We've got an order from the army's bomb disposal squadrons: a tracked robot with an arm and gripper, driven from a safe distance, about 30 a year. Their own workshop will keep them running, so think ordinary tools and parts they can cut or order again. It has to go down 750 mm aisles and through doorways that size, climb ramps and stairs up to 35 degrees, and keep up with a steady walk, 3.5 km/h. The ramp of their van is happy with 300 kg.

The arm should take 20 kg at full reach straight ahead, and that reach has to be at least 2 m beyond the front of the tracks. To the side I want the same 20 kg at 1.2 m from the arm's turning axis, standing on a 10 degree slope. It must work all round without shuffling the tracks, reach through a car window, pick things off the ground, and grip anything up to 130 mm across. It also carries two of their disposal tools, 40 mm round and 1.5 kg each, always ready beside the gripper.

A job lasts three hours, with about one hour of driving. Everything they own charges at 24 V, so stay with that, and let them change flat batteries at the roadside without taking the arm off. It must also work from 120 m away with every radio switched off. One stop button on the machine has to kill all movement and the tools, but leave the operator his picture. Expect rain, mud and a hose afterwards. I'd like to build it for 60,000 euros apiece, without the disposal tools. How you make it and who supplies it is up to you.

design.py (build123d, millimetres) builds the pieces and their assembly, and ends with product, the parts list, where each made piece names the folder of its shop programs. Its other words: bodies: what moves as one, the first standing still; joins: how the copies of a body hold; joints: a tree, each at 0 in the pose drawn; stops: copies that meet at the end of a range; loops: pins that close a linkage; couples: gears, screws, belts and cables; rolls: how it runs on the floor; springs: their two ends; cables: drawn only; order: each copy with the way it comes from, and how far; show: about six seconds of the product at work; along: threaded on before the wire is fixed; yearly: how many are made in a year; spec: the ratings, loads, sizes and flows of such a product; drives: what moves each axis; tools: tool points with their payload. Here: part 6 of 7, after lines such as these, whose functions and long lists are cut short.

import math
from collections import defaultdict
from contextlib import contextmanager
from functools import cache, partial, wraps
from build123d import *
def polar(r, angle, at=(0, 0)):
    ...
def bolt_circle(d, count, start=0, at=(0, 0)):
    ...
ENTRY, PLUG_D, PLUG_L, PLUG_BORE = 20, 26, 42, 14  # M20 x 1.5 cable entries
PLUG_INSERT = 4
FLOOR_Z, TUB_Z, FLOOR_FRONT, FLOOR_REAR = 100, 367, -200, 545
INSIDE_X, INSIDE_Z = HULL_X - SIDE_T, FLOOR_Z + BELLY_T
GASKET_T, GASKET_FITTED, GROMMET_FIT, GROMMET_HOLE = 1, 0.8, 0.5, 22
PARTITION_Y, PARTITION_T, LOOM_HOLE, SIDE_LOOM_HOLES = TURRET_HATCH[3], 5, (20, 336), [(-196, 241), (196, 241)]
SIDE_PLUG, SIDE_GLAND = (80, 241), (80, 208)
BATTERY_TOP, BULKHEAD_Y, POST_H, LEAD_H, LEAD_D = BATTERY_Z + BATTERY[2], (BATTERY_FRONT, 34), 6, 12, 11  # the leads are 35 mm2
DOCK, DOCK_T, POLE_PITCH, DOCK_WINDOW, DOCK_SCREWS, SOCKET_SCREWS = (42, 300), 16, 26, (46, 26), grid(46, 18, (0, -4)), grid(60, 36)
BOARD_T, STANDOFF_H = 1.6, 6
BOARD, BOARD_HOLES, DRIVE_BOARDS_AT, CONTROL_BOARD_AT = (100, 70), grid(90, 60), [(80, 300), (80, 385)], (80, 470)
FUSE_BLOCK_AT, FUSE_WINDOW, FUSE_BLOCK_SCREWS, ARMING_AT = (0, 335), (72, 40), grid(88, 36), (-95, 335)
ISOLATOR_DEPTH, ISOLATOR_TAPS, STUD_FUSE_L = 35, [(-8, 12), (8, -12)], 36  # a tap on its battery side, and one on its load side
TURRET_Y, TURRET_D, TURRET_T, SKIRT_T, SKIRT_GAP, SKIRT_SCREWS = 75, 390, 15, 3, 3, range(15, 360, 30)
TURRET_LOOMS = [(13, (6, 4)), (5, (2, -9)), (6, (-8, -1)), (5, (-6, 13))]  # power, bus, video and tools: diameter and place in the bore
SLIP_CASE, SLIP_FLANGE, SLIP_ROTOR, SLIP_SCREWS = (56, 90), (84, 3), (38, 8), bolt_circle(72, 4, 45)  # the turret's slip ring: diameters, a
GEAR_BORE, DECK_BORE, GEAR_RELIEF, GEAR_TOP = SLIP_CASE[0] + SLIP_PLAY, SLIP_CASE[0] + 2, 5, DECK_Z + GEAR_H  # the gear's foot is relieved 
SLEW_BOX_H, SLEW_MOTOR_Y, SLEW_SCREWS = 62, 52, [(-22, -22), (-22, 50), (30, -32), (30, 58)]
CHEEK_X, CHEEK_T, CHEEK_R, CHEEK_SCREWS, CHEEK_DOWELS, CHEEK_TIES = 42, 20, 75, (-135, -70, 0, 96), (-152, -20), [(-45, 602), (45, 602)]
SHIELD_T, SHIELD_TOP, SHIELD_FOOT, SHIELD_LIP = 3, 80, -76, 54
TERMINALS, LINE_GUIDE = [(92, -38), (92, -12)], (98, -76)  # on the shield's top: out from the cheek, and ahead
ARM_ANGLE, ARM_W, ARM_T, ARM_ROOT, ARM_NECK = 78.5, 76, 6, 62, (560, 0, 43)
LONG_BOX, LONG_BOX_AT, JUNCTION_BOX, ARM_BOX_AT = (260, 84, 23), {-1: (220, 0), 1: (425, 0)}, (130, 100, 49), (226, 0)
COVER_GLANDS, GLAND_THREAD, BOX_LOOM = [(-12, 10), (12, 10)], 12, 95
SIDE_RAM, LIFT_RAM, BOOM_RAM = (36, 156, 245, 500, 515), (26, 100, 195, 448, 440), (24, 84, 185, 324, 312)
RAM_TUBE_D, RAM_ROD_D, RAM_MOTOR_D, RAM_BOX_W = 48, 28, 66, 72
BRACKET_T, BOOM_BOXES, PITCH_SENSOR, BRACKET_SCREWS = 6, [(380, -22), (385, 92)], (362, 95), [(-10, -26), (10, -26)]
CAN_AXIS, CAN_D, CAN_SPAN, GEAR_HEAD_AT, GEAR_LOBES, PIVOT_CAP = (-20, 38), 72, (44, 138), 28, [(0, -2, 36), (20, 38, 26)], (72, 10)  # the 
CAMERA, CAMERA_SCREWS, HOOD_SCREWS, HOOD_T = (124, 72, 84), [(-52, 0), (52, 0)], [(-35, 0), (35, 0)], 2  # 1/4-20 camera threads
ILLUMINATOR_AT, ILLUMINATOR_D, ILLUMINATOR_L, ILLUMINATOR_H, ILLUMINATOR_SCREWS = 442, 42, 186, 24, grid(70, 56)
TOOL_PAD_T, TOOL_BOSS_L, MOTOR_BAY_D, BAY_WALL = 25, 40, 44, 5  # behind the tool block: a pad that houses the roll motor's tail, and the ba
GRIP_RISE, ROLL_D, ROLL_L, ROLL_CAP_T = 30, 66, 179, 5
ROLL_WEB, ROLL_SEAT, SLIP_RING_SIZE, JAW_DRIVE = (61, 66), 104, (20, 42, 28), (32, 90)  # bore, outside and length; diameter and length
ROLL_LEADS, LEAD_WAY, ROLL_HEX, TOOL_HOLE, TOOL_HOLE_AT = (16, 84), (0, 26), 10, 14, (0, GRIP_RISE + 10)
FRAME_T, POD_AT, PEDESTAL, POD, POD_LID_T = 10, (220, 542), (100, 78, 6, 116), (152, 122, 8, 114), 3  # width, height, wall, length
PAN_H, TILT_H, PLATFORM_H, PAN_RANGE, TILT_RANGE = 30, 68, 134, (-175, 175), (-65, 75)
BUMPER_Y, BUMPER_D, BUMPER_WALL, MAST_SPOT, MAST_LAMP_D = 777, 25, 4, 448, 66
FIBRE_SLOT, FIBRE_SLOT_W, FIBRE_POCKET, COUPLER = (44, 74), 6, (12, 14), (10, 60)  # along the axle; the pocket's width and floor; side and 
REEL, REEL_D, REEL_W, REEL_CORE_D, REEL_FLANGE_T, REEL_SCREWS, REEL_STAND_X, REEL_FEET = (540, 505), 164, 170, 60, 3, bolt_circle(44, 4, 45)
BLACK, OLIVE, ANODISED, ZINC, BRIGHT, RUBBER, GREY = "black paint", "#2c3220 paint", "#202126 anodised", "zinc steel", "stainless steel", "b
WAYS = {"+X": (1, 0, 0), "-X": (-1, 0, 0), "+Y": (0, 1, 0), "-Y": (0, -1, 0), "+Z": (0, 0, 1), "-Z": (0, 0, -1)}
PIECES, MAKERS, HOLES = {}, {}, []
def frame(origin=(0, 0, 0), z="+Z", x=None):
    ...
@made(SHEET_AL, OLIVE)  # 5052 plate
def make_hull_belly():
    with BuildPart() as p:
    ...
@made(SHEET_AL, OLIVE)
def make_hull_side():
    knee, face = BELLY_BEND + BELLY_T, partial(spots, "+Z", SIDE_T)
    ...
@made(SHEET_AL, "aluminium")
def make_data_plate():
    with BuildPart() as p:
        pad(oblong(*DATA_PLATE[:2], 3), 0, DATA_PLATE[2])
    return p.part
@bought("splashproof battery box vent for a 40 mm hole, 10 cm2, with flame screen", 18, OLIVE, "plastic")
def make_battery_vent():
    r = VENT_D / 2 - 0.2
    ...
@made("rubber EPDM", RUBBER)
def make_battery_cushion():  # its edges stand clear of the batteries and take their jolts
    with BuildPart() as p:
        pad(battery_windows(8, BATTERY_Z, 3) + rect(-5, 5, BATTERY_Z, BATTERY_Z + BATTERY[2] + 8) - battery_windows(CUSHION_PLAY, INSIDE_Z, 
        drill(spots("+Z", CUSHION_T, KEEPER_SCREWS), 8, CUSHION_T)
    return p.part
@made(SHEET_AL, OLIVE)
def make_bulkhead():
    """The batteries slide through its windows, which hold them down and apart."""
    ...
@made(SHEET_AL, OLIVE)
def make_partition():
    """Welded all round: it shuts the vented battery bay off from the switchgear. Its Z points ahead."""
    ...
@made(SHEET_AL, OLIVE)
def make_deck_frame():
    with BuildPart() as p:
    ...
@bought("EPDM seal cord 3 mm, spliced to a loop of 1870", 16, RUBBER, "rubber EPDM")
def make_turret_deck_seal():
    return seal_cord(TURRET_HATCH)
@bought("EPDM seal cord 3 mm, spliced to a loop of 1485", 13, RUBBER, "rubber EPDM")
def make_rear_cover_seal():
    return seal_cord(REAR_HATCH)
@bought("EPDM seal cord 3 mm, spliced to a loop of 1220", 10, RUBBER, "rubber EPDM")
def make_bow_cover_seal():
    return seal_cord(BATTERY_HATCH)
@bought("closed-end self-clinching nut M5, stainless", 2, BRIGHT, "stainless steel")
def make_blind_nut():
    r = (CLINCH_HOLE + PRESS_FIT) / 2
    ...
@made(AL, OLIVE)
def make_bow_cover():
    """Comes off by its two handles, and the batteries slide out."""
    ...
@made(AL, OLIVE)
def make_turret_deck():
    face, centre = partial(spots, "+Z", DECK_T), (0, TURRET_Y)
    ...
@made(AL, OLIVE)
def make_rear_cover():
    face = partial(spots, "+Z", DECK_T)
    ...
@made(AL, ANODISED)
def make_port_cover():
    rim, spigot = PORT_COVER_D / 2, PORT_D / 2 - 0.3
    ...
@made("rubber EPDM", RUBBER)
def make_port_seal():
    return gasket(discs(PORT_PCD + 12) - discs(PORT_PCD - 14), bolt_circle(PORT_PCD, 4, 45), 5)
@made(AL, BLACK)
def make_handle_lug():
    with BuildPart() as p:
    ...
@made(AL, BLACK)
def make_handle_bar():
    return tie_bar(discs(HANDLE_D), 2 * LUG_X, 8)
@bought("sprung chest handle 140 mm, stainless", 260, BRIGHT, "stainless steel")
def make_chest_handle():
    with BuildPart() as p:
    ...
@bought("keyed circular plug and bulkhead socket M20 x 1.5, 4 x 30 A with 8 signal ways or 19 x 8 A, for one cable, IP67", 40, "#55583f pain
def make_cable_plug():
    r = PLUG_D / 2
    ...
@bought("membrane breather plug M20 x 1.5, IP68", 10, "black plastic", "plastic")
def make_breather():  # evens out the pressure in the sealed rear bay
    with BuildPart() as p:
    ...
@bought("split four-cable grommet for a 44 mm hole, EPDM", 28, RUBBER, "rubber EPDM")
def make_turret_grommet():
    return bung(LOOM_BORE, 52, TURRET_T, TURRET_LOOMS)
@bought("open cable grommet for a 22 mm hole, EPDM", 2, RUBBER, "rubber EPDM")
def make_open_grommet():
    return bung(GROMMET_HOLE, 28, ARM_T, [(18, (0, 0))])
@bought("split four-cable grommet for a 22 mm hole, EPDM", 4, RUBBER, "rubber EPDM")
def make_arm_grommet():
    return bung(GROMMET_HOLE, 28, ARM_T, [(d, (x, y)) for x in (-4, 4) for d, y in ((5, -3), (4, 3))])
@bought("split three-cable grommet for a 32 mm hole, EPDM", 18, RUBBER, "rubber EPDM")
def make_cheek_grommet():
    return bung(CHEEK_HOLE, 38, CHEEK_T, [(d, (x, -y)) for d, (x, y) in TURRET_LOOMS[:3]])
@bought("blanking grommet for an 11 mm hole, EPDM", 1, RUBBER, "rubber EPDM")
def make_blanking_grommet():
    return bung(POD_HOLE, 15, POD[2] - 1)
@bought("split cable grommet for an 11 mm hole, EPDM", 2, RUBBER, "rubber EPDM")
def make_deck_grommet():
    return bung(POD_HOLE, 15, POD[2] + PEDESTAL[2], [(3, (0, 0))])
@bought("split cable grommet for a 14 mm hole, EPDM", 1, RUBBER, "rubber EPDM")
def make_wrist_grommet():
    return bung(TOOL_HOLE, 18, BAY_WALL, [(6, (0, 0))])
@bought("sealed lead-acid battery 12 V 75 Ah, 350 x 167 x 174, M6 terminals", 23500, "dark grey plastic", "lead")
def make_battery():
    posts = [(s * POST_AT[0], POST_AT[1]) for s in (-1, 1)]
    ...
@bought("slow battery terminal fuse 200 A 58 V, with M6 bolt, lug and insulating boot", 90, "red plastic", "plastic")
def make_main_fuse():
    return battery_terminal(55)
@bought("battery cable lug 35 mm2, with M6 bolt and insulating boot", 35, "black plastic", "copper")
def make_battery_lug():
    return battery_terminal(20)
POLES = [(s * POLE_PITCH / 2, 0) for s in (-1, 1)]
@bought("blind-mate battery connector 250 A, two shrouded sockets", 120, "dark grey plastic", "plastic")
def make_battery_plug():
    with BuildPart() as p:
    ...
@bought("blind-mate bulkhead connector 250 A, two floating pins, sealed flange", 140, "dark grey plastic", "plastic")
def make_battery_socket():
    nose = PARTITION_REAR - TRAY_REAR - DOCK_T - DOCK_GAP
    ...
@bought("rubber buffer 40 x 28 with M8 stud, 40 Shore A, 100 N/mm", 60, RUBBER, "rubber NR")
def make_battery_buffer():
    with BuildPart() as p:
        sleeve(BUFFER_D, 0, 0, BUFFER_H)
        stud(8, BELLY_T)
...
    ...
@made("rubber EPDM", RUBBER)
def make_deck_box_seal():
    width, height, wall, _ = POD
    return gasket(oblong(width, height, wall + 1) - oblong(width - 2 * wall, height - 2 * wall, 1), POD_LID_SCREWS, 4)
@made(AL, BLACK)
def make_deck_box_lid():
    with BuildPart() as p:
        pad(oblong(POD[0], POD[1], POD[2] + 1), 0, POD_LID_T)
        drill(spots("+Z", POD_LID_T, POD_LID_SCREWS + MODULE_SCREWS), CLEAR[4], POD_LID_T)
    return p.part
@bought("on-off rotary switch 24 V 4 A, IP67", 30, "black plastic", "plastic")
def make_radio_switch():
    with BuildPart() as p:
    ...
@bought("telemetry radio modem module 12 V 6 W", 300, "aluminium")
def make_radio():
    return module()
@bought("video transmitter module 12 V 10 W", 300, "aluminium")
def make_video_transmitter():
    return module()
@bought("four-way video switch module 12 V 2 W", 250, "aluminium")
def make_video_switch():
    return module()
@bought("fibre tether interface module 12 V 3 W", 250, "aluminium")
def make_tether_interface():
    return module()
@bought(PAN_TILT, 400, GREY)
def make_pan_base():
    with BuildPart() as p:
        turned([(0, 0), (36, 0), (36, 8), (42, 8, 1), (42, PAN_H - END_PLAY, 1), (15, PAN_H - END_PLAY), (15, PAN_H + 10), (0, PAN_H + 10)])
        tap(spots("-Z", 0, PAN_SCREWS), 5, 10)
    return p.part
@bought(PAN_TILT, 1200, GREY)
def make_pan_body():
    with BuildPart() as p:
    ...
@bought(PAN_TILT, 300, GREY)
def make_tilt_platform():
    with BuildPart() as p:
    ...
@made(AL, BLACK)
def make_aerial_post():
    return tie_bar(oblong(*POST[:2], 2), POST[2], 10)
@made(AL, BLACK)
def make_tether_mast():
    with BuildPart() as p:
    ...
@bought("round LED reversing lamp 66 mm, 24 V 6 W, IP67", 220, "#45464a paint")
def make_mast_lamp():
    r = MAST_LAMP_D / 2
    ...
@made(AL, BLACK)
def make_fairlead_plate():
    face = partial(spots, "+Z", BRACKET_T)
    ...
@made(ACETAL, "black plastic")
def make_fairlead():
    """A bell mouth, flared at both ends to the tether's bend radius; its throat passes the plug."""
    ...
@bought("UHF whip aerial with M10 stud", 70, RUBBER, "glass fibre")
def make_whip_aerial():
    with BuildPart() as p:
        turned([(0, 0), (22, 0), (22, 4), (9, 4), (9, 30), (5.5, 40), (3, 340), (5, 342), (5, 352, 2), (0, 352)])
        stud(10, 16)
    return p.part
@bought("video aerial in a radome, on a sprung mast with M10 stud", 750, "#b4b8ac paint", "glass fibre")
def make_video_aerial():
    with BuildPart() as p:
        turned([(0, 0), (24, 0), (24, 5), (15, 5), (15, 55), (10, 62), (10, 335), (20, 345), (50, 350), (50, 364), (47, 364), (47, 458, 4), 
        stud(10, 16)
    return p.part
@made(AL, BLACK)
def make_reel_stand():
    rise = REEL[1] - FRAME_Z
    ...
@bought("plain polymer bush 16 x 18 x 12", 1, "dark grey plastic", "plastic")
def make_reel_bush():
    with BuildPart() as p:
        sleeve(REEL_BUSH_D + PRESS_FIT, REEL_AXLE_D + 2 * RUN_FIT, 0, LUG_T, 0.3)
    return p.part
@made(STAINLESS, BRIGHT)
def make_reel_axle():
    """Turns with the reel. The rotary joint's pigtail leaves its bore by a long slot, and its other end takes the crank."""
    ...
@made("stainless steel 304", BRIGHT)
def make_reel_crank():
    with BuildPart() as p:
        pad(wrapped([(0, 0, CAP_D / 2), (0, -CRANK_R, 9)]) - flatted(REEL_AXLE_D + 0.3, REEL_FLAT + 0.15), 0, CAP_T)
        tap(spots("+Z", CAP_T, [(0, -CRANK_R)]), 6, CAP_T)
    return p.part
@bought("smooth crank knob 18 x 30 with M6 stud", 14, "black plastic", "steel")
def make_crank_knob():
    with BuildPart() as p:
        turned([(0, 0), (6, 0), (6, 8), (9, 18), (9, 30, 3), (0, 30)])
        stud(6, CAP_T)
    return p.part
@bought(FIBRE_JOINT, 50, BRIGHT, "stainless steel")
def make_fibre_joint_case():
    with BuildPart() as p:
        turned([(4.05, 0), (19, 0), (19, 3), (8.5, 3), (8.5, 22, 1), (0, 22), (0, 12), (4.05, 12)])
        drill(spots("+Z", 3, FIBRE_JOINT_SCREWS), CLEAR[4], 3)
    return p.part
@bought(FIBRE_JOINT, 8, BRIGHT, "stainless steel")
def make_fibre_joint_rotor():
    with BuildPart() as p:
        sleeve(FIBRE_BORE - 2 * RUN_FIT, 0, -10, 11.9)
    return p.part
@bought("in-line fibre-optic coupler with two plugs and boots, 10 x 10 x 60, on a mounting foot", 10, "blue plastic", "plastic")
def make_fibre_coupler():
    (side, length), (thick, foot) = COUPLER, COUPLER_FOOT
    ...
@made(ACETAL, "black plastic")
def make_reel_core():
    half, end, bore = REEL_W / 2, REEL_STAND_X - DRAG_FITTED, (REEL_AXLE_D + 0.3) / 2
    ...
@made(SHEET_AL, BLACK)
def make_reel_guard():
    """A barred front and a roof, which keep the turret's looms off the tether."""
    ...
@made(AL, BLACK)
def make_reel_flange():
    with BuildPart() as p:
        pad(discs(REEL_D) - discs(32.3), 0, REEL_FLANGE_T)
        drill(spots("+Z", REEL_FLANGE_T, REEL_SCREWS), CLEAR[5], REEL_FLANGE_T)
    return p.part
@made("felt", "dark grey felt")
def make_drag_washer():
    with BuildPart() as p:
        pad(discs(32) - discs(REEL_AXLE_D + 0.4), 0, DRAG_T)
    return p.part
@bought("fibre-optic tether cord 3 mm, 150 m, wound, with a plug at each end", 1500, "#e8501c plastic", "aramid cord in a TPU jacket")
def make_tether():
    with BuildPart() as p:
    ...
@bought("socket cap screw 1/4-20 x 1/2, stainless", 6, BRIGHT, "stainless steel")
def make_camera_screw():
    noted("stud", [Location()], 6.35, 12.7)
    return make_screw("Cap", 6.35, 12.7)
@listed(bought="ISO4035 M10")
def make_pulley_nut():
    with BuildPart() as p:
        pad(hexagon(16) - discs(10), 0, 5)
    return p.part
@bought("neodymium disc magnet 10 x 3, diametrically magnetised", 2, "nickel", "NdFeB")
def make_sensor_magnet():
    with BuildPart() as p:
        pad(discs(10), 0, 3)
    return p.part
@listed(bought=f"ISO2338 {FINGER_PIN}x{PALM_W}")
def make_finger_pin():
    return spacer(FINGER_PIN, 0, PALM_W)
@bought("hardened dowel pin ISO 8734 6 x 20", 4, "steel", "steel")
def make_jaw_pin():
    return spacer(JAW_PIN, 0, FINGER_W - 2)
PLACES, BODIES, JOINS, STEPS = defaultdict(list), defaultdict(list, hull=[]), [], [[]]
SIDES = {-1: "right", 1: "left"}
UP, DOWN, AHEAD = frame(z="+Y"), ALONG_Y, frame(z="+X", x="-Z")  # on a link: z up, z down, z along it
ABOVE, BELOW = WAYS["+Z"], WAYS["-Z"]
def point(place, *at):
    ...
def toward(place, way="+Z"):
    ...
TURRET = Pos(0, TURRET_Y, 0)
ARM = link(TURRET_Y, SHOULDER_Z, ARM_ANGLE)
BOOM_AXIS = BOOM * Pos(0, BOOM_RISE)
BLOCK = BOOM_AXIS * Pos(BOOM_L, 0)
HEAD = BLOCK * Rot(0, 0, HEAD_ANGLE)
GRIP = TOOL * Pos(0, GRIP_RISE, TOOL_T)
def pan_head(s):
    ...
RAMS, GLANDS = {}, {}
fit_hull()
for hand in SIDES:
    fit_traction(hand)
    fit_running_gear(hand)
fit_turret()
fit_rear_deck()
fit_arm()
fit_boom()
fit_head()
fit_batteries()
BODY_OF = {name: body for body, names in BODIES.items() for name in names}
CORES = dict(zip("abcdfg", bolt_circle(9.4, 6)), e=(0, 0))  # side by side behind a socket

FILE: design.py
PADS = {"Drive board": {"motor 1": (-28.6, 30.5), "motor 2": (0, 30.5), "motor 3": (28.6, 30.5), "feedback 1": (-10, -30.5), "feedback 2": (2, -30.5), "feedback 3": (14, -30.5),
                        "24 V in": (45, -9.9), "0 V in": (45, -17.1), "24 V on": (46, 4.5), "0 V on": (46, -0.5), "bus 1": (-46.5, -13), "bus 2": (-46.5, -3), "brake": (-34, -30), "lamp": (-23, -30)},
        "Control board": {"24 V in": (45.5, 5), "bus 1": (-45.5, -14), "bus 2": (-45.5, -3), "bus 3": (-45.5, 8), "deck bus 1": (-30, 30), "deck bus 2": (-19, 30), "link": (5, -30), "stop": (-19, -30),
                          "contactor": (-32, -30), "precharge": (2, 30), "deck box 1": (16, 30), "deck box 2": (30, 30), "water": (24, -30)}}
SIDE_PLUGS, COVER_PLUGS, POD_REAR, POD_FRONT, TURRET_PLUGS, ARM_PLUGS, SPLICE_PLUGS, BOOM_PLUGS, HEAD_PLUGS = (1, 2), (3, 4), (6, 7), (5, 8), (9, 10), (11, 12), (13, 14), (15, 16), (17, 18)
COIL_BEND, COIL_BEND_R, COIL_LEGS = (-226, 978), 56, (285, 310)
WORLD = Location()


def port(piece, n, at, way="+Z", straight=0):
    """Where a cable leaves a copy, in the piece's coordinates."""
    place = PLACES[piece][n - 1] * frame(at, way)
    return [(BODY_OF[f"{piece}-{n}"], point(place, 0, 0, z), toward(place)) for z in sorted({0, straight})]


def plug(n):
    return port("Cable plug", n, (0, 0, PLUG_INSERT), "+Z", PLUG_L - PLUG_INSERT)


def socket(n, core="e"):
    return port("Cable plug", n, (*CORES[core], 0), "-Z")


def gland(name):
    """Through a gland, from the inside out."""
    return port("Cable gland", GLANDS[name], (0, 0, -6), "+Z", 25)


def fuse_block(x, y):
    return port("Fuse block", 1, (x, y, -30), "-Z")


def driver(n, name):
    return port("Drive board", n, (*PADS["Drive board"][name], BOARD_T))


def control(name):
    return port("Control board", 1, (*PADS["Control board"][name], BOARD_T))


def via(body, place, *points, hand=1):
    return [(body, point(place, hand * x, y, z), None) for x, y, z in points]


def over(n, *points):
    """Points over a drive board."""
    return via(BODY_OF[f"Drive board-{n}"], PLACES["Drive board"][n - 1], *points)


def coil(r, turns):
    """A coiled lead that hangs in a U from the boom to the telescope's tip."""
    (down, up), bend, stops = COIL_LEGS, math.pi * COIL_BEND_R, []
    for k in range(4 * turns + 1):
        s = k / (4 * turns) * (down + bend + up) - down
        on_bend = min(max(s, 0), bend)
        ring = Pos(0, *COIL_BEND) * Rot(-180 * on_bend / bend, 0, 0) * Pos(0, COIL_BEND_R, on_bend - s) * Rot(0, 0, -90 * k)
        stops.append(("boom" if s < bend / 2 else "middle tube", point(ring, r, 0), toward(ring, (0, -2 * math.pi * r * turns, -down - bend - up))))
    return stops


def cable(d, *legs, finish=RUBBER):
    """A smooth run from one port to another."""
    stops = [stop for leg in legs[:-1] for stop in leg] + [(body, at, way and [-v for v in way]) for body, at, way in legs[-1][::-1]]
    chords = [(Vector(b[1]) - Vector(a[1])).normalized() for a, b in zip(stops, stops[1:])]
    ways = [[round(v, 4) for v in (a + b).normalized()] for a, b in zip(chords[:1] + chords, chords + chords[-1:])]
    CABLES.append({"d": d, "finish": finish, "through": [[body, at, way or smooth] for (body, at, way), smooth in zip(stops, ways)]})


hull, turret, arm = partial(via, "hull", WORLD), partial(via, "turret", WORLD), partial(via, "lower arm", ARM)
boom, tip, head = partial(via, "boom", BOOM_AXIS), partial(via, "inner tube", BLOCK), partial(via, "head", HEAD)
plus, signal = partial(cable, finish="red plastic"), partial(cable, finish="grey plastic")


def wire_supply():
    """Each pack is fused at its plus post, and docks at the partition, where the two are joined in series."""
    for n in (1, 2):
        pack = partial(via, "hull", PLACES["Battery plug"][n - 1] * Pos(0, BATTERY_TOP + LEAD_H - DOCK[1]))
        plus_pole, minus_pole = [port("Battery plug", n, (x, BATTERY_TOP + LEAD_H - DOCK[1], 0)) for x, _ in POLES]
        plus(LEAD_D, port("Main fuse", n, (0, 55, LEAD_H - POST_H), "+Y"), pack((-POLE_PITCH / 2, 0, 90)), plus_pole)
        cable(LEAD_D, port("Battery lug", n, (0, 20, LEAD_H - POST_H), "+Y"), minus_pole)
    dock, contactor = (lambda n, pole: port("Battery socket", n, (POLES[pole][0], -12.5, -14), "-Y")), (lambda s: port("Contactor", 1, (18 * s, 0, 74)))
    isolator, terminal = (lambda x: port("Isolator", 1, (x, 0, -ISOLATOR_DEPTH), "-Z")), (lambda x, y: port("Traction controller", 1, (x, y, 48)))
    plus(LEAD_D, dock(1, 1), hull((42, 252, 232)), dock(2, 0))
    plus(LEAD_D, port("Battery socket", 1, (*POLES[0], -22), "-Z"), hull((-36, 358, 285)), isolator(-9))
    plus(LEAD_D, isolator(9), hull((12, 340, 262)), contactor(1))
    plus(LEAD_D, port("Contactor", 1, (-18, 5, 67), "+Y"), hull((-98, 338, 232)), terminal(-42, -55))
    cable(LEAD_D, dock(2, 1), hull((100, 300, 222), (5, 358, 232)), terminal(42, -55))
    stud_fuse, stop = (lambda n: port("Stud fuse", n, (0, STUD_FUSE_L, 6), "+Y")), (lambda x, y: port("Stop button", 1, (x, y, -40), "-Z"))
    plus(4, port("Charging socket", 1, (-4, 0, -20), "-Z"), hull((80, 440, 335), (40, 470, 345)), stud_fuse(1))
    cable(4, port("Charging socket", 1, (4, 0, -20), "-Z"), hull((70, 370, 325)), fuse_block(28, 12))
    plus(9, contactor(-1), hull((-42, 315, 262)), fuse_block(-24, 12))
    cable(9, terminal(42, -30), hull((-15, 372, 262)), fuse_block(14, 12))
    plus(4, stud_fuse(2), hull((84, 376, 322), (50, 356, 300)), fuse_block(-4, 12))
    for pole, core, x in (("24 V", plus, 22), ("0 V", cable, 28)):
        core(3.5, fuse_block(x, 0), hull((x + 50, 312, 250)), driver(1, f"{pole} in"))
        core(3.5, driver(1, f"{pole} on"), hull((x + 98, 338, 182)), driver(2, f"{pole} in"))
    plus(4, fuse_block(8, 0), hull((60, 410, 235)), control("24 V in"))
    key, tools = (lambda x: port("Arming switch", 1, (x, 0, -36), "-Z")), (lambda x: port("Tool controller", 1, (x, 22, 18), "+Y"))
    plus(3, fuse_block(-28, 0), hull((-44, 365, 322)), stop(0, -5))
    plus(3, stop(0, 5), hull((-82, 378, 312)), key(4))
    plus(3, key(-4), hull((-110, 292, 260)), port("Tool controller", 1, (-18, 0, 42)))
    cable(3, fuse_block(-18, 0), hull((-80, 325, 215), (-112, 316, 168)), tools(20))
    signal(4, driver(1, "bus 1"), hull((5, 312, 172), (-95, 318, 158), (-122, 316, 153)), tools(0))
    signal(4, control("bus 1"), hull((34, 420, 172)), driver(2, "bus 2"))
    signal(4, driver(2, "bus 1"), hull((34, 335, 172)), driver(1, "bus 2"))
    signal(4, control("bus 2"), hull((10, 467, 165)), port("Traction controller", 1, (62, 42, 28), "+X"))
    signal(4, control("stop"), hull((0, 425, 250)), stop(5, 0))
    signal(4, stop(-5, 0), terminal(18, 0))
    signal(4, control("contactor"), hull((25, 400, 190)), port("Contactor", 1, (22, 26, 45), "+Y"))
    plus(3, control("precharge"), hull((50, 440, 240), (6, 350, 300)), fuse_block(0, 0))
    signal(3, control("water"), hull((85, 480, 180), (65, 535, 155)), port("Hull belly", 1, (FLOOR_REAR - 7, INSIDE_Z, 60), "+Y"))
    for n, s in enumerate(SIDES, 1):
        for phase in (-1, 0, 1):
            lane = partial(via, "hull", Pos(0, -4 * phase, 8 * phase))
            run = lane((-135, 556, 169), (-173, 545, 188), (-173, 469, 195)) if s < 0 else lane((-12, 556, 175), (95, 505, 180))
            cable(8, port("Traction controller", 1, (25 * s, 85, 24 + 9 * phase), "+Y"), run, port("Traction motor", n, (-120 + 10 * phase, -54 * s, -67), "-Y" if s > 0 else "+Y"))
        run = hull((-100, 315, 222), (-130, 285, 275)) if s < 0 else hull((-40, 325, 225), (115, 285, 275))
        signal(5, terminal(6 + 12 * s, -75), run, port("Traction motor", n, (-252, 0, -67), "-X"))


def wire_side(n, s):
    side, entry, cover = partial(hull, hand=s), SIDE_PLUGS[n - 1], COVER_PLUGS[n - 1]
    # The side actuator's and the tensioner's cables pass the partition in a split grommet
    inside = port("Cable gland", GLANDS[f"{SIDES[s]} tensioner"], (0, 0, -6), "-Z")
    for k, x, bend, end in ((1, 4, side((190, 110, SIDE_PLUG[1])), socket(entry)), (2, -4, side((186, 112, SIDE_GLAND[1])), inside)):
        for kind, d, name, z in ((cable, 5, "motor", -3), (signal, 4, "feedback", 3)):
            kind(d, driver(n, f"{name} {k}"), side((70, 300, 215 + z), (165, 275 + x, 232 + z)), port("Arm grommet", n, (x * s, z, -ARM_T), "+Z", ARM_T + 2), bend, end)
    cable(6, plug(entry), side((292, 102, 241)), port("Side actuator", n, (SIDE_RAM[2], 72, 0), "+X"))
    cable(6, gland(f"{SIDES[s]} tensioner"), side((268, 50, 210), (258, -60, 217), (272, -120, 229)), port("Tensioner motor", n, (80, 33 * s, 0), "+Y" if s > 0 else "-Y"))
    plus(4, control(f"deck box {n}"), side((70, 565, 240), (100, 630, 316)), socket(cover, "a"))
    plus(3, fuse_block(4 + 11 * s, 0), side((40, 368, 305), (60, 450, 335), (95, 610, 340)), socket(cover, "f"))  # the pan and tilt head's supply
    signal(4, control(f"deck bus {n}"), side((62, 565, 240), (96, 632, 322)), socket(cover, "d"))
    cable(4, driver(n, "lamp"), side((55, 440, 240), (80, 604, 325)), gland(f"{SIDES[s]} lamp"), side((150, 690, 445), (235, 700, 440)), port("Work lamp", n, (0, 34, 30), "+Y"))
    cable(9, plug(cover), side((165, 672, 478), (261, 712, 470), (288, 716, 520), (248, 703, 558)), plug(POD_REAR[n - 1]))
    # Inside the deck box
    outer, inner = ("Radio", "Tether interface") if s > 0 else ("Video transmitter", "Video switch")
    rear, front = [port("Deck grommet", k, (0, 0, 2), "-Z", POD[2] + PEDESTAL[2] + 2) for k in (2 * n - 1, 2 * n)[::s]]
    plus(3, port("Converter", n, (0, 20 * s, 26)), rear, side((204, 575, 535)), socket(POD_REAR[n - 1], "a"))
    plus(3, port("Converter", n, (0, -20 * s, 26)), front, side((208, 522, 520)), port(inner, 1, (-20 * s, 0, 28)))
    plus(3, port(inner, 1, (0, -30, 28)), port("Radio switch", n, (-4, 0, -24), "-Z"))
    plus(3, port("Radio switch", n, (4, 0, -24), "-Z"), port(outer, 1, (20, 22, 28)))
    signal(4, port(outer, 1, (0, 0, 28)), port(inner, 1, (0, 0, 28)))
    signal(3, socket(POD_REAR[n - 1], "b"), port(inner, 1, (35 * s, 0, 28)))
    cable(4, socket(POD_REAR[n - 1], "d"), side((220, 568, 566)), port("Pan base", n, (0, -2, 0), "-Z", POD[2]))
    plus(3, socket(POD_REAR[n - 1], "f"), side((224, 568, 566)), port("Pan base", n, (0, 2.5, 0), "-Z", POD[2]))
    signal(4, socket(POD_FRONT[n - 1], "a"), port(inner, 1, (-35 * s, 0, 28)))
    inboard, outboard = ("-Y", "+Y")[::s]  # the camera's lead passes through the head, and leaves it on the tilt axis
    cable(6, plug(POD_FRONT[n - 1]), side((180, 392, 555), (138, 440, 585), (125, 510, 622)), port("Pan base", n, (0, -42 * s, 19), inboard))
    loop = via(f"{SIDES[s]} camera", pan_head(s), (-14, 84 * s, 95), (-50, 76 * s, 175), (-92, 60 * s, 222), (-132, 26 * s, 204))
    cable(6, port("Pan body", n, (0, 53 * s, TILT_H), outboard), loop, port("Camera", n, (-CAMERA[0] / 2 - 45, 0, CAMERA[2] / 2), "-X"))
    cable(4, port(outer, 1, (35 * s, 0, 28)), gland(f"{SIDES[s]} aerial"), side((196, 690, 590), (208, 706, 700)), port("Whip aerial" if s > 0 else "Video aerial", 1, (0, -9 if s > 0 else -15, 18), "-Y"))


def wire_rear_deck():
    signal(4, control("link"), hull((70, 540, 250), (90, 625, 335)), socket(COVER_PLUGS[1], "b"))
    signal(4, socket(COVER_PLUGS[0], "c"), hull((-95, 646, 350), (95, 646, 350)), socket(COVER_PLUGS[1], "c"))  # the video link between the deck boxes
    cable(4, port("Work lamp", 2, (28, 0, 20), "+X"), hull((70, 758, 415), (18, 752, 470), (16, 752, 560), (16, 752, 720), (38, 750, 780)), port("Mast lamp", 1, (-14, MAST_LAMP_D / 2 - 2, MAST_LAMP_D / 2 + 1), "+Y"))
    # The tether's inner end, and the rotary joint's pigtails to the coupler and the left deck box; the first is threaded before its plug is spliced on
    signal(3, port("Tether", 1, (0, REEL_CORE_D / 2, -FIBRE_SLOT[1])), port("Fibre coupler", 1, (0, 0, -COUPLER[1] / 2), "-Z"))
    signal(2, port("Fibre coupler", 1, (0, 0, COUPLER[1] / 2)), port("Fibre joint rotor", 1, (0, 0, -10), "-Z", 10))
    signal(3, port("Fibre joint case", 1, (0, 0, 22)), hull((148, 515, 506), (152, 445, 512), (182, 420, 517)), port("Cable gland", GLANDS["tether"], (0, 0, 19), "-Z", 25), port("Tether interface", 1, (-15, 22, 28)))

def to_slip_ring(x, y):
    """From the partition's grommet, over the batteries and up into the stator of the turret's slip ring."""
    bend = GEAR_TOP - SLIP_CASE[1] - LOOM_HOLE[1]
    return port("Turret grommet", 1, (x, y, -TURRET_T), "+Z", TURRET_T + 2) + [("hull", point(TURRET, x, bend, LOOM_HOLE[1] + y), WAYS["-Y"]), ("hull", point(TURRET, x, y, LOOM_HOLE[1] + bend), ABOVE)]


def wire_turret():
    loom, drives = TURRET_PLUGS
    # Four looms pass the partition and end on the slip ring's stator; the power loom bends up to it as six cores, from a glue-lined boot on its sheath
    power, bus, video, tools = [to_slip_ring(*at) for _, at in TURRET_LOOMS]
    plus(13, port("Fuse block", 1, (10, 0.5 - FUSE_WINDOW[1] / 2, -30), "-Y"), power[:2], [])
    for core, at in zip((plus, cable) * 3, bolt_circle(8, 6, at=TURRET_LOOMS[0][1])):
        core(3.5, to_slip_ring(*at)[1:], [])
    signal(5, control("bus 3"), hull((45, 400, 230), (40, 300, 310)), bus, [])
    cable(6, socket(COVER_PLUGS[0]), hull((-93, 602, 333), (-25, 420, 325), (-5, 310, 328)), video, [])
    cable(5, port("Tool controller", 1, (18, 0, 42)), hull((-85, 290, 300), (-25, 292, 345)), tools, [])
    # Four more leave its rotor and turn with the turret; three fan out in the turret's box
    power, bus, video, tools = [port("Turret slip ring rotor", 1, (*at, SLIP_ROTOR[1])) + port("Turret grommet", 2, (*at, -TURRET_T), "+Z", 100) for _, at in TURRET_LOOMS]
    for kind, run, (d, (x, y)) in zip((plus, signal, cable), (power, bus, video), TURRET_LOOMS):
        run += port("Cheek grommet", 1, (x, -y, 2), "-Z", CHEEK_T + 2)
        kind(d, run, [])
    cable(5, tools, turret((-8, 105, 625), (-25, 160, 655), (-70, 205, 705), (-100, 200, 748)), port("Line reel", 1, (-66, 0, 41), "-X"))
    for pole, core, way in (("24 V", plus, 1), ("0 V", cable, -1)):
        core(3.5, power[-1:], over(3, (22, 4 * way - 8, 23)), driver(3, f"{pole} in"))
        for k, onward in enumerate("ab" if way > 0 else "df"):
            core(3.5, power[-1:], over(3, (22, 10 + 4 * way, 24 + 4 * k)), socket(loom, onward))
    signal(3, bus[-1:], over(3, (-22, 1, 22)), driver(3, "bus 2"))
    cable(3, video[-1:], over(3, (30, 20, 23)), socket(loom, "c"))
    lead(3, "bus 1", loom, "g")
    for name, core in (("motor 2", "a"), ("brake", "d")):
        lead(3, name, drives, core)
    cable(6, fan_out(3, "slew motor", "motor 1", "feedback 1"), turret((-110, 72, 520), (-170, 85, 515)), port("Slew motor", 1, (-240, SLEW_MOTOR_Y, 36), "-X"))
    cable(8, plug(drives), turret((-115, 212, 600), (-152, 160, 590), (-162, 60, 556), (-166, -50, 530), (-174, -112, 585), (-176, -100, 660)), port("Lift actuator", 1, (LIFT_RAM[2] - 10, 0, 100 + RAM_MOTOR_D / 2)))
    signal(4, fan_out(3, "angle sensor", "feedback 2"), turret((-80, 15, 532), (-78, -4, 570), (-74, -2, 660), (-70, 45, 682)), port("Angle sensor", 1, (0, -15, 8), "-Y", 10))
    cable(4, fan_out(3, "turret lamp", "lamp"), turret((-102, 62, 530), (-122, 85, 560), (-100, 175, 566), (-30, 212, 575), (85, 175, 575), (112, 50, 560)), port("Work lamp", 3, (0, 34, 45), "+Y"))
    cable(12, plug(loom), turret((-116, 222, 636), (-162, 179, 625), (-149, 50, 585), (-95, -16, 650), (-60, -14, 756)), plug(ARM_PLUGS[1]))


def cores(n, name, end):
    """From a drive board's plug to an entry of its box."""
    (x, y), wall = PADS["Drive board"][name], (PLACES["Drive board"][n - 1].inverse() * Pos(end[0][1])).position
    bend = (min(x + 25, 45), (y + wall.Y) / 2) if wall.X > BOARD[0] / 2 else ((x + wall.X) / 2, max(y - 20, -26))
    kind, d = (plus, 3.5) if "24 V" in name else (cable, 3.5) if "0 V" in name or "motor" in name else (signal, 2.5)
    kind(d, driver(n, name), over(n, (*bend, wall.Z - 2)), end)


def lead(n, name, entry, core):
    cores(n, name, socket(entry, core))


def fan_out(n, name, *plugs):
    """A cable's sheath ends inside its gland, and its cores run on to the board's plugs."""
    for each in plugs:
        cores(n, each, port("Cable gland", GLANDS[name], (0, 0, -6), "-Z"))
    return gland(name)


def pass_through(n, first, second, *ways):
    for k, (kind, d, core) in enumerate(ways):
        kind(d, socket(first, core), over(n, (38 - 4 * k, 0, 32)), socket(second, core))


def take_in(n, entry):
    for name, core in (("24 V in", "a"), ("0 V in", "d"), ("bus 2", "g")):
        lead(n, name, entry, core)


def wire_arm():
    onward, inlet = ARM_PLUGS
    take_in(4, inlet)
    lead(4, "bus 1", onward, "g")
    pass_through(4, *ARM_PLUGS, (cable, 3, "c"), (plus, 3.5, "b"), (cable, 3.5, "f"))
    for n, s in ((1, 1), (2, -1)):
        outside, hole = partial(via, "lower arm", ARM * AHEAD, hand=s), LONG_BOX_AT[s][0] - BOX_LOOM
        power, sense = [port("Arm grommet", 3, (4 * s, y, 0), "-Z", ARM_T) + arm(((hole + ARM_BOX_AT[0]) / 2, y, -4 * s)) + port("Open grommet", 3 - n, (-4, s * y, -ARM_T))
                        + arm((hole + 1, y, 44 * s), (hole + 14, y, 50 * s), (hole + 60, y, 50 * s)) + port("Cable gland", GLANDS[f"{SIDES[-s]} boom {name}"], (0, 0, -6), "+Z", 355 - hole) for y, name in ((-3, "motor"), (3, "sensor"))]
        cable(3.5, driver(4, f"motor {n}"), over(4, (-2, 10, 23)), power[:1], [])
        signal(2.5, driver(4, "brake"), over(4, (-18, -14, 22)), power[:1], [])
        signal(2.5, driver(4, f"feedback {n}"), over(4, (-2, -15, 19)), sense[:1], [])
        cable(5, power, outside((-56, 30, 606), (-58, 130, 650), (-85, 160, 690)), port("Boom actuator", n, (BOOM_RAM[2], 84, 0), "+X"))
        cable(4, sense, outside((-54, 41, 602), (-64, 62, 632), (-94, 45, 655)), port("Boom actuator", n, (BOOM_RAM[1], 38, 0), "+X"))
    cable(10, plug(onward), arm((79, 55, 56), (118, 102, 56), (330, 72, 48), (500, 80, 46), (620, 190, 48)), boom((-116, -22, 62), (-91, 66, 15), (-17, 64, -62), (180, 70, -80)), plug(BOOM_PLUGS[0]))


def wire_boom():
    inlet, onward = BOOM_PLUGS
    take_in(5, inlet)
    for name, core in (("24 V on", "a"), ("0 V on", "d"), ("bus 1", "g")):
        lead(5, name, onward, core)
    pass_through(5, *BOOM_PLUGS, (cable, 3, "c"))
    signal(2.5, driver(5, "feedback 2"), port("Pitch sensor", 1, (0, 0, 0), "-Z", GASKET_FITTED + BRACKET_T + 2))
    cable(7, fan_out(5, "telescope motor", "motor 1", "feedback 1", "brake"), boom((385, 192, -75), (290, 160, -62), (200, 90, -52), (60, 48, -15), (-20, 58, 40), (-76, 2, 100)), port("Extend motor", 1, (0, 0, 262)))
    cable(8, plug(onward), boom((238, 85, -98), (236, 25, -98)), plug(SPLICE_PLUGS[1]))
    cable(5, socket(SPLICE_PLUGS[1]), boom((334, -22, -76)), socket(SPLICE_PLUGS[0]))
    cable(8, plug(SPLICE_PLUGS[0]), boom((241, -64, -68), (248, -148, -47)), coil(33, 36), tip((-360, -53, -37), (-195, -112, -50)), plug(HEAD_PLUGS[1]))


def wire_head():
    drives, inlet = HEAD_PLUGS
    take_in(6, inlet)
    for name, core in (("motor 2", "a"), ("feedback 2", "b"), ("brake", "d"), ("motor 3", "f"), ("feedback 3", "g")):
        lead(6, name, drives, core)
    pass_through(6, *HEAD_PLUGS, (cable, 3, "c"))  # the sighting camera's video, range data and 12 V
    cable(6, fan_out(6, "tilt motor", "motor 1", "feedback 1", "brake"), tip((-222, 5, -48), (-228, -60, -30), (-250, -80, 32), (-280, -12, 62), (-265, 56, 56)), port("Tilt motor", 1, (-CAN_SPAN[1] - 5, *CAN_AXIS), "-X"))
    cable(4, socket(inlet, "b"), over(6, (0, -8, 30)), gland("head camera"), tip((-212, 98, -52), (-160, 128, -52), (-80, 122, -52), (-52, 75, -53), (-46, 25, -54)), head((-24, 8, -54), (-6, 30, -53), (-6, 85, -40), (4, 128, -20)), port("Camera", 3, (-CAMERA[0] / 2 - 45, 0, CAMERA[2] / 2), "-X"))
    cable(4, fan_out(6, "head lamp", "lamp"), tip((-222, 90, -48), (-170, 120, -42), (-85, 116, -60), (-56, 75, -63), (-50, 20, -64)), head((-22, 2, -64), (2, 28, -62), (10, 64, -34), (22, 80, 15), (48, 88, 50)), port("Lamp driver", 1, (-32, -8, 25), "-X"))
    cable(5, port("Lamp driver", 1, (-82, -10, 56), "-X"), head((-2, 122, 55), (-26, 150, 50), (-2, 180, 48), (60, 174, 46), (118, 156, 46)), port("Spot lamp", 1, (8, -1, 86)))
    cable(9, plug(drives), tip((-96, -112, -70), (-54, -126, -86)), head((-18, -116, -42), (4, -94, 32)), port("Line connector", 1, (-130, 0, 30), "-X"))
    cable(7, port("Line connector", 1, (90, 0, 34), "+X"), head((399, -124, 56), (452, -178, 56), (409, -207, 50), (308, -171, 30)), port("Sighting camera", 1, (-130, 12, 50)))
    wrist = port("Line connector", 1, (90, 0, 26), "+X") + head((370, -80, 56), (395, -35, 58), (355, 2, 55), (295, 4, 53), (245, 26, 48), (232, 40, 20)) + port("Wrist grommet", 1, (0, 0, 2), "-Z", BAY_WALL + 2)
    cable(6, wrist, port("Roll motor", 1, (0, TOOL_HOLE_AT[1] - GRIP_RISE, -122), "-Z"))
    for n, (_, x) in enumerate(TERMINALS, 1):  # the posts take a continuity tester for the tools' line
        drum = port("Line reel", 1, (x, math.sqrt(66 ** 2 - x ** 2), 46), "+Y")
        cable(2, port("Binding post", n, (-4, 0, 9), "-X"), via("turret", PLACES["Line reel"][0], (x, SHIELD_TOP + 9, SHIELD_LIP + 2)), drum)
    fork = tip((-110, -58, 62))
    cable(4, port("Line reel", 1, (0, 66, 41), "+Y"), arm((190, 64, 84), (330, 60, 66), (470, 46, 70), (534, -36, 76), (588, -114, 30)), coil(10, 56), tip((-322, -90, 5)), fork)
    for n, colour, r, run in ((1, "white", 24, head((142, -34, 88), (185, -16, 104))), (2, "yellow", 28, head((132, -42, 60), (142, -36, -50), (175, -12, -102)))):
        slack = [(*polar(r, a, (92, -10)), 68 + (a + 90) / 45) for a in range(-45, 271, 45)]  # a spare turn ahead of the pivot
        cable(3, fork, head((0, -18 - r, 68), (68, -12 - r, 68), *slack), run, port("Tool barrel", n, (0, 0, -80), "-Z"), finish=f"{colour} plastic")
    cable(3, port("Sighting camera", 1, (5, -27, 25), "-Y"), head((388, -72, -46), (384, -40, -44)), port("Illuminator", 1, (382 - ILLUMINATOR_AT, ILLUMINATOR_D / 2, ILLUMINATOR_H), "+Y"))
    under_cover = via("head", GRIP, (0, 18, -63), (*LEAD_WAY, -50), (*LEAD_WAY, 0), (*LEAD_WAY, 10), (0, 33, 17), (6, 36, 30), (7, 35, 62), (4, 36.5, 76), (0, 32, ROLL_LEADS[1]))
    cable(2, wrist, under_cover, port("Slip ring stator", 1, (0, SLIP_RING_SIZE[1] / 2 - 3, SLIP_RING_SIZE[2] / 2), "+Y"))
    cable(2, port("Slip ring rotor", 1, (0, 13, SLIP_RING_SIZE[2])), port("Jaw actuator", 1, (0, 13, -JAW_DRIVE[1]), "-Z"))


# Rails
#   24 V battery: two 12 V 75 Ah packs in series, each with a 200 A slow fuse on its post; isolator; 35 mm2. The charging socket's
#     plus joins ahead of the isolator through a 30 A fuse on its stud, and its minus the minus bar; 4 mm2.
#   24 V drives, after the contactor: traction controller, 2 x 72 A and 2 x 145 A peak; fuse block, with four feeds of 4 mm2, plus and minus:
#     25 A to boards 1 and 2 (20 A with all their motors at full load), 30 A to board 3 (15 A), 30 A to board 4 (20 A), and 25 A to boards 5 and 6 (19 A);
#     also 3 A to each pan and tilt head, and 3 A in the precharge lead, all 1.5 mm2.
#   24 V control, ahead of the contactor, through a 30 A fuse on the isolator's load stud: 10 A to the control board, and from it 3 A to
#     each deck box; 3 A through the stop button and then the arming key to the tool controller.
#   12 V, 4 A from the converter in each pedestal: radio, tether interface, video switch, transmitter, and all cameras along their video lines.
#     The switch in each deck box cuts the radio or the transmitter alone.
#   5 V, 1 A on every board: its controller, potentiometers, encoders and sensors.
# The control board precharges the drives' rail and measures it before it closes the contactor; a rail that stays up shows a welded contact.
# The stop button's first contact cuts the contactor's coil and the precharge, whose two diodes keep the drives' rail from feeding the coil;
#   the second cuts the traction controller's torque, the third the tool controller's supply. The brakes fall in; cameras and radio stay on.
# The turret's slip ring carries the feeds of boards 3 to 6 on its six 30 A ways. Of its 18 small ways the bus takes three, the video loom
#   with its 12 V nine, and the tools' line four, between two earthed guard ways.
# One RS-485 bus runs from the control board to the traction and tool controllers, the six drive boards and, by the cover plugs,
#   both pan and tilt heads and the video switch.
# Drivers (15 A peak a channel) and their cables
#   Traction controller: each traction motor by three leads of 16 mm2, their brakes and encoders by 5 mm cables.
#   Boards 1 and 2, hull: side actuator with potentiometer by the side plug; tensioner with potentiometer by the side gland; tail and mast lamps by the cover glands.
#   Board 3, turret: lift actuator with brake by the lower plug; slew motor with encoder, shoulder angle sensor and work lamp by a gland each.
#   Board 4, arm: both boom actuators with brakes by 5 mm cables and their potentiometers by 4 mm cables, under the loom covers.
#   Board 5, boom: telescope motor with brake and encoder by a gland; pitch sensor through the bracket.
#   Board 6, head, fed by 2.5 mm2 in the coiled cable: tilt motor with brake and potentiometer, and spot lamp, by a gland each; by the line
#     connector, roll motor with brake and encoder, and through a 2 A fuse and the slip ring the jaw actuator with potentiometer.
#     The lamp's driver stands behind it, and the illuminator takes its 12 V from the sighting camera.
#   Tool controller: a pair of cores for each tool, in a loom of their own to the line reel, whose line runs up the arm and inside the coiled cable.
#   Control board: stop button, contactor coil, precharge, bilge water probe, and the link to the radio and the tether interface; it carries a two-axis tilt sensor.
# Video: the head's two cameras have a pair each in the video loom, which passes through every box to the switch in the right deck box.
#   The left deck camera reaches the switch, and its output the tether interface, by a link between the cover plugs.
CABLES = []
wire_supply()
for n, hand in enumerate(SIDES, 1):
    wire_side(n, hand)
wire_rear_deck()
wire_turret()
wire_arm()
wire_boom()
wire_head()

if __name__ == "__main__":
    piece = {name: make() for name, make in MAKERS.items()}
    assembly = Compound(children=[
        *[place * piece["Hull belly"] for place in PLACES["Hull belly"]],  # Hull belly
        *[place * piece["Blind nut"] for place in PLACES["Blind nut"]],  # Blind nut
        *[place * piece["Hull side"] for place in PLACES["Hull side"]],  # Hull side
        *[place * piece["Weld stud"] for place in PLACES["Weld stud"]],  # Weld stud
        *[place * piece["Bulkhead"] for place in PLACES["Bulkhead"]],  # Bulkhead
        *[place * piece["Battery runner"] for place in PLACES["Battery runner"]],  # Battery runner
        *[place * piece["Partition"] for place in PLACES["Partition"]],  # Partition
        *[place * piece["Deck frame"] for place in PLACES["Deck frame"]],  # Deck frame
        *[place * piece["Battery cushion"] for place in PLACES["Battery cushion"]],  # Battery cushion
        *[place * piece["Battery vent"] for place in PLACES["Battery vent"]],  # Battery vent
        *[place * piece["Data plate"] for place in PLACES["Data plate"]],  # Data plate
        *[place * piece["Battery stop"] for place in PLACES["Battery stop"]],  # Battery stop
        *[place * piece["Flush screw M5x25"] for place in PLACES["Flush screw M5x25"]],  # Flush screw M5x25
        *[place * piece["Tray mount"] for place in PLACES["Tray mount"]],  # Tray mount
        *[place * piece["Electronics tray"] for place in PLACES["Electronics tray"]],  # Electronics tray
        *[place * piece["Traction controller"] for place in PLACES["Traction controller"]],  # Traction controller
        *[place * piece["Contactor"] for place in PLACES["Contactor"]],  # Contactor
        *[place * piece["Tool controller"] for place in PLACES["Tool controller"]],  # Tool controller
        *[place * piece["Cap screw M4x10"] for place in PLACES["Cap screw M4x10"]],  # Cap screw M4x10
        *[place * piece["Standoff"] for place in PLACES["Standoff"]],  # Standoff
        *[place * piece["Gap pad"] for place in PLACES["Gap pad"]],  # Gap pad
        *[place * piece["Drive board"] for place in PLACES["Drive board"]],  # Drive board
        *[place * piece["Cap screw M3x6"] for place in PLACES["Cap screw M3x6"]],  # Cap screw M3x6
        *[place * piece["Control board"] for place in PLACES["Control board"]],  # Control board
        *[place * piece["Cap screw M6x12"] for place in PLACES["Cap screw M6x12"]],  # Cap screw M6x12
        *[place * piece["Battery socket"] for place in PLACES["Battery socket"]],  # Battery socket
        *[place * piece["Turret grommet"] for place in PLACES["Turret grommet"]],  # Turret grommet
        *[place * piece["Arm grommet"] for place in PLACES["Arm grommet"]],  # Arm grommet
        *[place * piece["Traction motor"] for place in PLACES["Traction motor"]],  # Traction motor
        *[place * piece["Traction output"] for place in PLACES["Traction output"]],  # Traction output
        *[place * piece["Drive housing"] for place in PLACES["Drive housing"]],  # Drive housing
        *[place * piece["Shaft seal"] for place in PLACES["Shaft seal"]],  # Shaft seal
        *[place * piece["Drive bearing inner"] for place in PLACES["Drive bearing inner"]],  # Drive bearing inner
        *[place * piece["Drive bearing outer"] for place in PLACES["Drive bearing outer"]],  # Drive bearing outer
        *[place * piece["Drive spacer"] for place in PLACES["Drive spacer"]],  # Drive spacer
        *[place * piece["Drive sleeve"] for place in PLACES["Drive sleeve"]],  # Drive sleeve
        *[place * piece["Drive circlip"] for place in PLACES["Drive circlip"]],  # Drive circlip
        *[place * piece["Drive shaft"] for place in PLACES["Drive shaft"]],  # Drive shaft
        *[place * piece["Drive key"] for place in PLACES["Drive key"]],  # Drive key
        *[place * piece["Cap screw M8x35"] for place in PLACES["Cap screw M8x35"]],  # Cap screw M8x35
        *[place * piece["Sprocket"] for place in PLACES["Sprocket"]],  # Sprocket
        *[place * piece["Sprocket pin"] for place in PLACES["Sprocket pin"]],  # Sprocket pin
        *[place * piece["Sprocket ring"] for place in PLACES["Sprocket ring"]],  # Sprocket ring
        *[place * piece["Flush screw M4x12"] for place in PLACES["Flush screw M4x12"]],  # Flush screw M4x12
        *[place * piece["Sprocket hub"] for place in PLACES["Sprocket hub"]],  # Sprocket hub
        *[place * piece["Cap screw M8x20"] for place in PLACES["Cap screw M8x20"]],  # Cap screw M8x20
        *[place * piece["Hub washer"] for place in PLACES["Hub washer"]],  # Hub washer
        *[place * piece["Cap screw M10x25"] for place in PLACES["Cap screw M10x25"]],  # Cap screw M10x25
        *[place * piece["Port seal"] for place in PLACES["Port seal"]],  # Port seal
        *[place * piece["Port cover"] for place in PLACES["Port cover"]],  # Port cover
        *[place * piece["Button screw M5x20"] for place in PLACES["Button screw M5x20"]],  # Button screw M5x20
        *[place * piece["Cable plug"] for place in PLACES["Cable plug"]],  # Cable plug
        *[place * piece["Cable gland"] for place in PLACES["Cable gland"]],  # Cable gland
        *[place * piece["Wheel beam"] for place in PLACES["Wheel beam"]],  # Wheel beam
        *[place * piece["Guide rail"] for place in PLACES["Guide rail"]],  # Guide rail
        *[place * piece["Cap screw M6x25"] for place in PLACES["Cap screw M6x25"]],  # Cap screw M6x25
        *[place * piece["Rail cap"] for place in PLACES["Rail cap"]],  # Rail cap
        *[place * piece["Stub axle"] for place in PLACES["Stub axle"]],  # Stub axle
        *[place * piece["Wheel spacer"] for place in PLACES["Wheel spacer"]],  # Wheel spacer
        *[place * piece["Road wheel"] for place in PLACES["Road wheel"]],  # Road wheel
        *[place * piece["Wheel bearing inner"] for place in PLACES["Wheel bearing inner"]],  # Wheel bearing inner
        *[place * piece["Wheel bearing outer"] for place in PLACES["Wheel bearing outer"]],  # Wheel bearing outer
        *[place * piece["Wheel circlip"] for place in PLACES["Wheel circlip"]],  # Wheel circlip
        *[place * piece["Wheel cap"] for place in PLACES["Wheel cap"]],  # Wheel cap
        *[place * piece["Flush screw M6x18"] for place in PLACES["Flush screw M6x18"]],  # Flush screw M6x18
        *[place * piece["Rail apron"] for place in PLACES["Rail apron"]],  # Rail apron
        *[place * piece["Button screw M4x10"] for place in PLACES["Button screw M4x10"]],  # Button screw M4x10
        *[place * piece["Guide carriage"] for place in PLACES["Guide carriage"]],  # Guide carriage
        *[place * piece["Carriage pad"] for place in PLACES["Carriage pad"]],  # Carriage pad
        *[place * piece["Flush screw M6x20"] for place in PLACES["Flush screw M6x20"]],  # Flush screw M6x20
        *[place * piece["Through axle"] for place in PLACES["Through axle"]],  # Through axle
        *[place * piece["Rail roof"] for place in PLACES["Rail roof"]],  # Rail roof
        *[place * piece["Cap screw M8x22"] for place in PLACES["Cap screw M8x22"]],  # Cap screw M8x22
        *[place * piece["Dowel 6x20"] for place in PLACES["Dowel 6x20"]],  # Dowel 6x20
        *[place * piece["Anchor block"] for place in PLACES["Anchor block"]],  # Anchor block
        *[place * piece["Cap screw M10x60"] for place in PLACES["Cap screw M10x60"]],  # Cap screw M10x60
        *[place * piece["Side actuator"] for place in PLACES["Side actuator"]],  # Side actuator
        *[place * piece["Side rod"] for place in PLACES["Side rod"]],  # Side rod
        *[place * piece["Anchor pin"] for place in PLACES["Anchor pin"]],  # Anchor pin
        *[place * piece["Clevis pin"] for place in PLACES["Clevis pin"]],  # Clevis pin
        *[place * piece["End cap"] for place in PLACES["End cap"]],  # End cap
        *[place * piece["Flush screw M6x16"] for place in PLACES["Flush screw M6x16"]],  # Flush screw M6x16
        *[place * piece["Anchor spacer"] for place in PLACES["Anchor spacer"]],  # Anchor spacer
        *[place * piece["Anchor strap"] for place in PLACES["Anchor strap"]],  # Anchor strap
        *[place * piece["Cap screw M10x100"] for place in PLACES["Cap screw M10x100"]],  # Cap screw M10x100
        *[place * piece["Right tensioner plate"] for place in PLACES["Right tensioner plate"]],  # Right tensioner plate
        *[place * piece["Flush screw M8x20"] for place in PLACES["Flush screw M8x20"]],  # Flush screw M8x20
        *[place * piece["Steady stud"] for place in PLACES["Steady stud"]],  # Steady stud
        *[place * piece["Guide stud"] for place in PLACES["Guide stud"]],  # Guide stud
        *[place * piece["Idler head"] for place in PLACES["Idler head"]],  # Idler head
        *[place * piece["Steady link"] for place in PLACES["Steady link"]],  # Steady link
        *[place * piece["Recoil spring"] for place in PLACES["Recoil spring"]],  # Recoil spring
        *[place * piece["Tensioner nut"] for place in PLACES["Tensioner nut"]],  # Tensioner nut
        *[place * piece["Stripper screw"] for place in PLACES["Stripper screw"]],  # Stripper screw
        *[place * piece["Tensioner motor"] for place in PLACES["Tensioner motor"]],  # Tensioner motor
        *[place * piece["Tensioner screw"] for place in PLACES["Tensioner screw"]],  # Tensioner screw
        *[place * piece["Link spacer"] for place in PLACES["Link spacer"]],  # Link spacer
        *[place * piece["Right guide link"] for place in PLACES["Right guide link"]],  # Right guide link
        *[place * piece["Flush screw M10x60"] for place in PLACES["Flush screw M10x60"]],  # Flush screw M10x60
        *[place * piece["Cap screw M6x16"] for place in PLACES["Cap screw M6x16"]],  # Cap screw M6x16
        *[place * piece["Flush screw M6x55"] for place in PLACES["Flush screw M6x55"]],  # Flush screw M6x55
        *[place * piece["Flush screw M6x35"] for place in PLACES["Flush screw M6x35"]],  # Flush screw M6x35
        *[place * piece["Track"] for place in PLACES["Track"]],  # Track
        *[place * piece["Left tensioner plate"] for place in PLACES["Left tensioner plate"]],  # Left tensioner plate
        *[place * piece["Left guide link"] for place in PLACES["Left guide link"]],  # Left guide link
        *[place * piece["Turret deck seal"] for place in PLACES["Turret deck seal"]],  # Turret deck seal
        *[place * piece["Turret deck"] for place in PLACES["Turret deck"]],  # Turret deck
        *[place * piece["Ring riser"] for place in PLACES["Ring riser"]],  # Ring riser
        *[place * piece["Slew gear"] for place in PLACES["Slew gear"]],  # Slew gear
        *[place * piece["Dowel 8x24"] for place in PLACES["Dowel 8x24"]],  # Dowel 8x24
        *[place * piece["Cap screw M8x25"] for place in PLACES["Cap screw M8x25"]],  # Cap screw M8x25
        *[place * piece["Turret slip ring stator"] for place in PLACES["Turret slip ring stator"]],  # Turret slip ring stator
        *[place * piece["Turret slip ring rotor"] for place in PLACES["Turret slip ring rotor"]],  # Turret slip ring rotor
        *[place * piece["Slewing inner ring"] for place in PLACES["Slewing inner ring"]],  # Slewing inner ring
        *[place * piece["Slewing outer ring"] for place in PLACES["Slewing outer ring"]],  # Slewing outer ring
        *[place * piece["Dowel 8x40"] for place in PLACES["Dowel 8x40"]],  # Dowel 8x40
        *[place * piece["Cap screw M10x45"] for place in PLACES["Cap screw M10x45"]],  # Cap screw M10x45
        *[place * piece["Turret plate"] for place in PLACES["Turret plate"]],  # Turret plate
        *[place * piece["Turret skirt"] for place in PLACES["Turret skirt"]],  # Turret skirt
        *[place * piece["Slew motor"] for place in PLACES["Slew motor"]],  # Slew motor
        *[place * piece["Slew shaft"] for place in PLACES["Slew shaft"]],  # Slew shaft
        *[place * piece["Cap screw M6x75"] for place in PLACES["Cap screw M6x75"]],  # Cap screw M6x75
        *[place * piece["Slew pinion"] for place in PLACES["Slew pinion"]],  # Slew pinion
        *[place * piece["Right cheek"] for place in PLACES["Right cheek"]],  # Right cheek
        *[place * piece["Pivot bush"] for place in PLACES["Pivot bush"]],  # Pivot bush
        *[place * piece["Left cheek"] for place in PLACES["Left cheek"]],  # Left cheek
        *[place * piece["Cheek grommet"] for place in PLACES["Cheek grommet"]],  # Cheek grommet
        *[place * piece["Cap screw M8x30"] for place in PLACES["Cap screw M8x30"]],  # Cap screw M8x30
        *[place * piece["Cheek tie"] for place in PLACES["Cheek tie"]],  # Cheek tie
        *[place * piece["Button screw M10x40"] for place in PLACES["Button screw M10x40"]],  # Button screw M10x40
        *[place * piece["Handle lug"] for place in PLACES["Handle lug"]],  # Handle lug
        *[place * piece["Handle bar"] for place in PLACES["Handle bar"]],  # Handle bar
        *[place * piece["Button screw M8x25"] for place in PLACES["Button screw M8x25"]],  # Button screw M8x25
        *[place * piece["Rear cover seal"] for place in PLACES["Rear cover seal"]],  # Rear cover seal
        *[place * piece["Rear cover"] for place in PLACES["Rear cover"]],  # Rear cover
        *[place * piece["Stop button"] for place in PLACES["Stop button"]],  # Stop button
        *[place * piece["Arming switch"] for place in PLACES["Arming switch"]],  # Arming switch
        *[place * piece["Fuse block"] for place in PLACES["Fuse block"]],  # Fuse block
        *[place * piece["Isolator"] for place in PLACES["Isolator"]],  # Isolator
        *[place * piece["Charging socket"] for place in PLACES["Charging socket"]],  # Charging socket
        *[place * piece["Breather"] for place in PLACES["Breather"]],  # Breather
        *[place * piece["Cap screw M5x12"] for place in PLACES["Cap screw M5x12"]],  # Cap screw M5x12
        *[place * piece["Stud fuse"] for place in PLACES["Stud fuse"]],  # Stud fuse
        *[place * piece["Cap screw M4x12"] for place in PLACES["Cap screw M4x12"]],  # Cap screw M4x12
        *[place * piece["Button screw M6x18"] for place in PLACES["Button screw M6x18"]],  # Button screw M6x18
        *[place * piece["Bumper"] for place in PLACES["Bumper"]],  # Bumper
        *[place * piece["Tow hook"] for place in PLACES["Tow hook"]],  # Tow hook
        *[place * piece["Rear frame"] for place in PLACES["Rear frame"]],  # Rear frame
        *[place * piece["Tube plug"] for place in PLACES["Tube plug"]],  # Tube plug
        *[place * piece["Reel core"] for place in PLACES["Reel core"]],  # Reel core
        *[place * piece["Reel flange"] for place in PLACES["Reel flange"]],  # Reel flange
        *[place * piece["Button screw M5x16"] for place in PLACES["Button screw M5x16"]],  # Button screw M5x16
        *[place * piece["Reel axle"] for place in PLACES["Reel axle"]],  # Reel axle
        *[place * piece["Dowel 6x50"] for place in PLACES["Dowel 6x50"]],  # Dowel 6x50
        *[place * piece["Fibre coupler"] for place in PLACES["Fibre coupler"]],  # Fibre coupler
        *[place * piece["Button screw M3x6"] for place in PLACES["Button screw M3x6"]],  # Button screw M3x6
        *[place * piece["Tether"] for place in PLACES["Tether"]],  # Tether
        *[place * piece["Drag washer"] for place in PLACES["Drag washer"]],  # Drag washer
        *[place * piece["Reel stand"] for place in PLACES["Reel stand"]],  # Reel stand
        *[place * piece["Reel bush"] for place in PLACES["Reel bush"]],  # Reel bush
        *[place * piece["Fibre joint case"] for place in PLACES["Fibre joint case"]],  # Fibre joint case
        *[place * piece["Fibre joint rotor"] for place in PLACES["Fibre joint rotor"]],  # Fibre joint rotor
        *[place * piece["Button screw M4x12"] for place in PLACES["Button screw M4x12"]],  # Button screw M4x12
        *[place * piece["Reel crank"] for place in PLACES["Reel crank"]],  # Reel crank
        *[place * piece["Crank knob"] for place in PLACES["Crank knob"]],  # Crank knob
        *[place * piece["Reel guard"] for place in PLACES["Reel guard"]],  # Reel guard
        *[place * piece["Button screw M5x10"] for place in PLACES["Button screw M5x10"]],  # Button screw M5x10
        *[place * piece["Pan base"] for place in PLACES["Pan base"]],  # Pan base
        *[place * piece["Pan body"] for place in PLACES["Pan body"]],  # Pan body
        *[place * piece["Tilt platform"] for place in PLACES["Tilt platform"]],  # Tilt platform
        *[place * piece["Camera"] for place in PLACES["Camera"]],  # Camera
        *[place * piece["Camera screw"] for place in PLACES["Camera screw"]],  # Camera screw
        *[place * piece["Deck box"] for place in PLACES["Deck box"]],  # Deck box
        *[place * piece["Cap screw M5x16"] for place in PLACES["Cap screw M5x16"]],  # Cap screw M5x16
        *[place * piece["Blanking grommet"] for place in PLACES["Blanking grommet"]],  # Blanking grommet
        *[place * piece["Pedestal"] for place in PLACES["Pedestal"]],  # Pedestal
        *[place * piece["Deck grommet"] for place in PLACES["Deck grommet"]],  # Deck grommet
        *[place * piece["Cap screw M6x14"] for place in PLACES["Cap screw M6x14"]],  # Cap screw M6x14
        *[place * piece["Blanking plug"] for place in PLACES["Blanking plug"]],  # Blanking plug
        *[place * piece["Radio switch"] for place in PLACES["Radio switch"]],  # Radio switch
        *[place * piece["Converter"] for place in PLACES["Converter"]],  # Converter
        *[place * piece["Flush screw M5x12"] for place in PLACES["Flush screw M5x12"]],  # Flush screw M5x12
        *[place * piece["Deck box seal"] for place in PLACES["Deck box seal"]],  # Deck box seal
        *[place * piece["Deck box lid"] for place in PLACES["Deck box lid"]],  # Deck box lid
        *[place * piece["Video transmitter"] for place in PLACES["Video transmitter"]],  # Video transmitter
        *[place * piece["Video switch"] for place in PLACES["Video switch"]],  # Video switch
        *[place * piece["Radio"] for place in PLACES["Radio"]],  # Radio
        *[place * piece["Tether interface"] for place in PLACES["Tether interface"]],  # Tether interface
        *[place * piece["Aerial post"] for place in PLACES["Aerial post"]],  # Aerial post
        *[place * piece["Tether mast"] for place in PLACES["Tether mast"]],  # Tether mast
        *[place * piece["Cap screw M10x30"] for place in PLACES["Cap screw M10x30"]],  # Cap screw M10x30
        *[place * piece["Fairlead plate"] for place in PLACES["Fairlead plate"]],  # Fairlead plate
        *[place * piece["Flush screw M5x16"] for place in PLACES["Flush screw M5x16"]],  # Flush screw M5x16
        *[place * piece["Fairlead"] for place in PLACES["Fairlead"]],  # Fairlead
        *[place * piece["Cap screw M4x16"] for place in PLACES["Cap screw M4x16"]],  # Cap screw M4x16
        *[place * piece["Mast lamp"] for place in PLACES["Mast lamp"]],  # Mast lamp
        *[place * piece["Cap screw M5x30"] for place in PLACES["Cap screw M5x30"]],  # Cap screw M5x30
        *[place * piece["Video aerial"] for place in PLACES["Video aerial"]],  # Video aerial
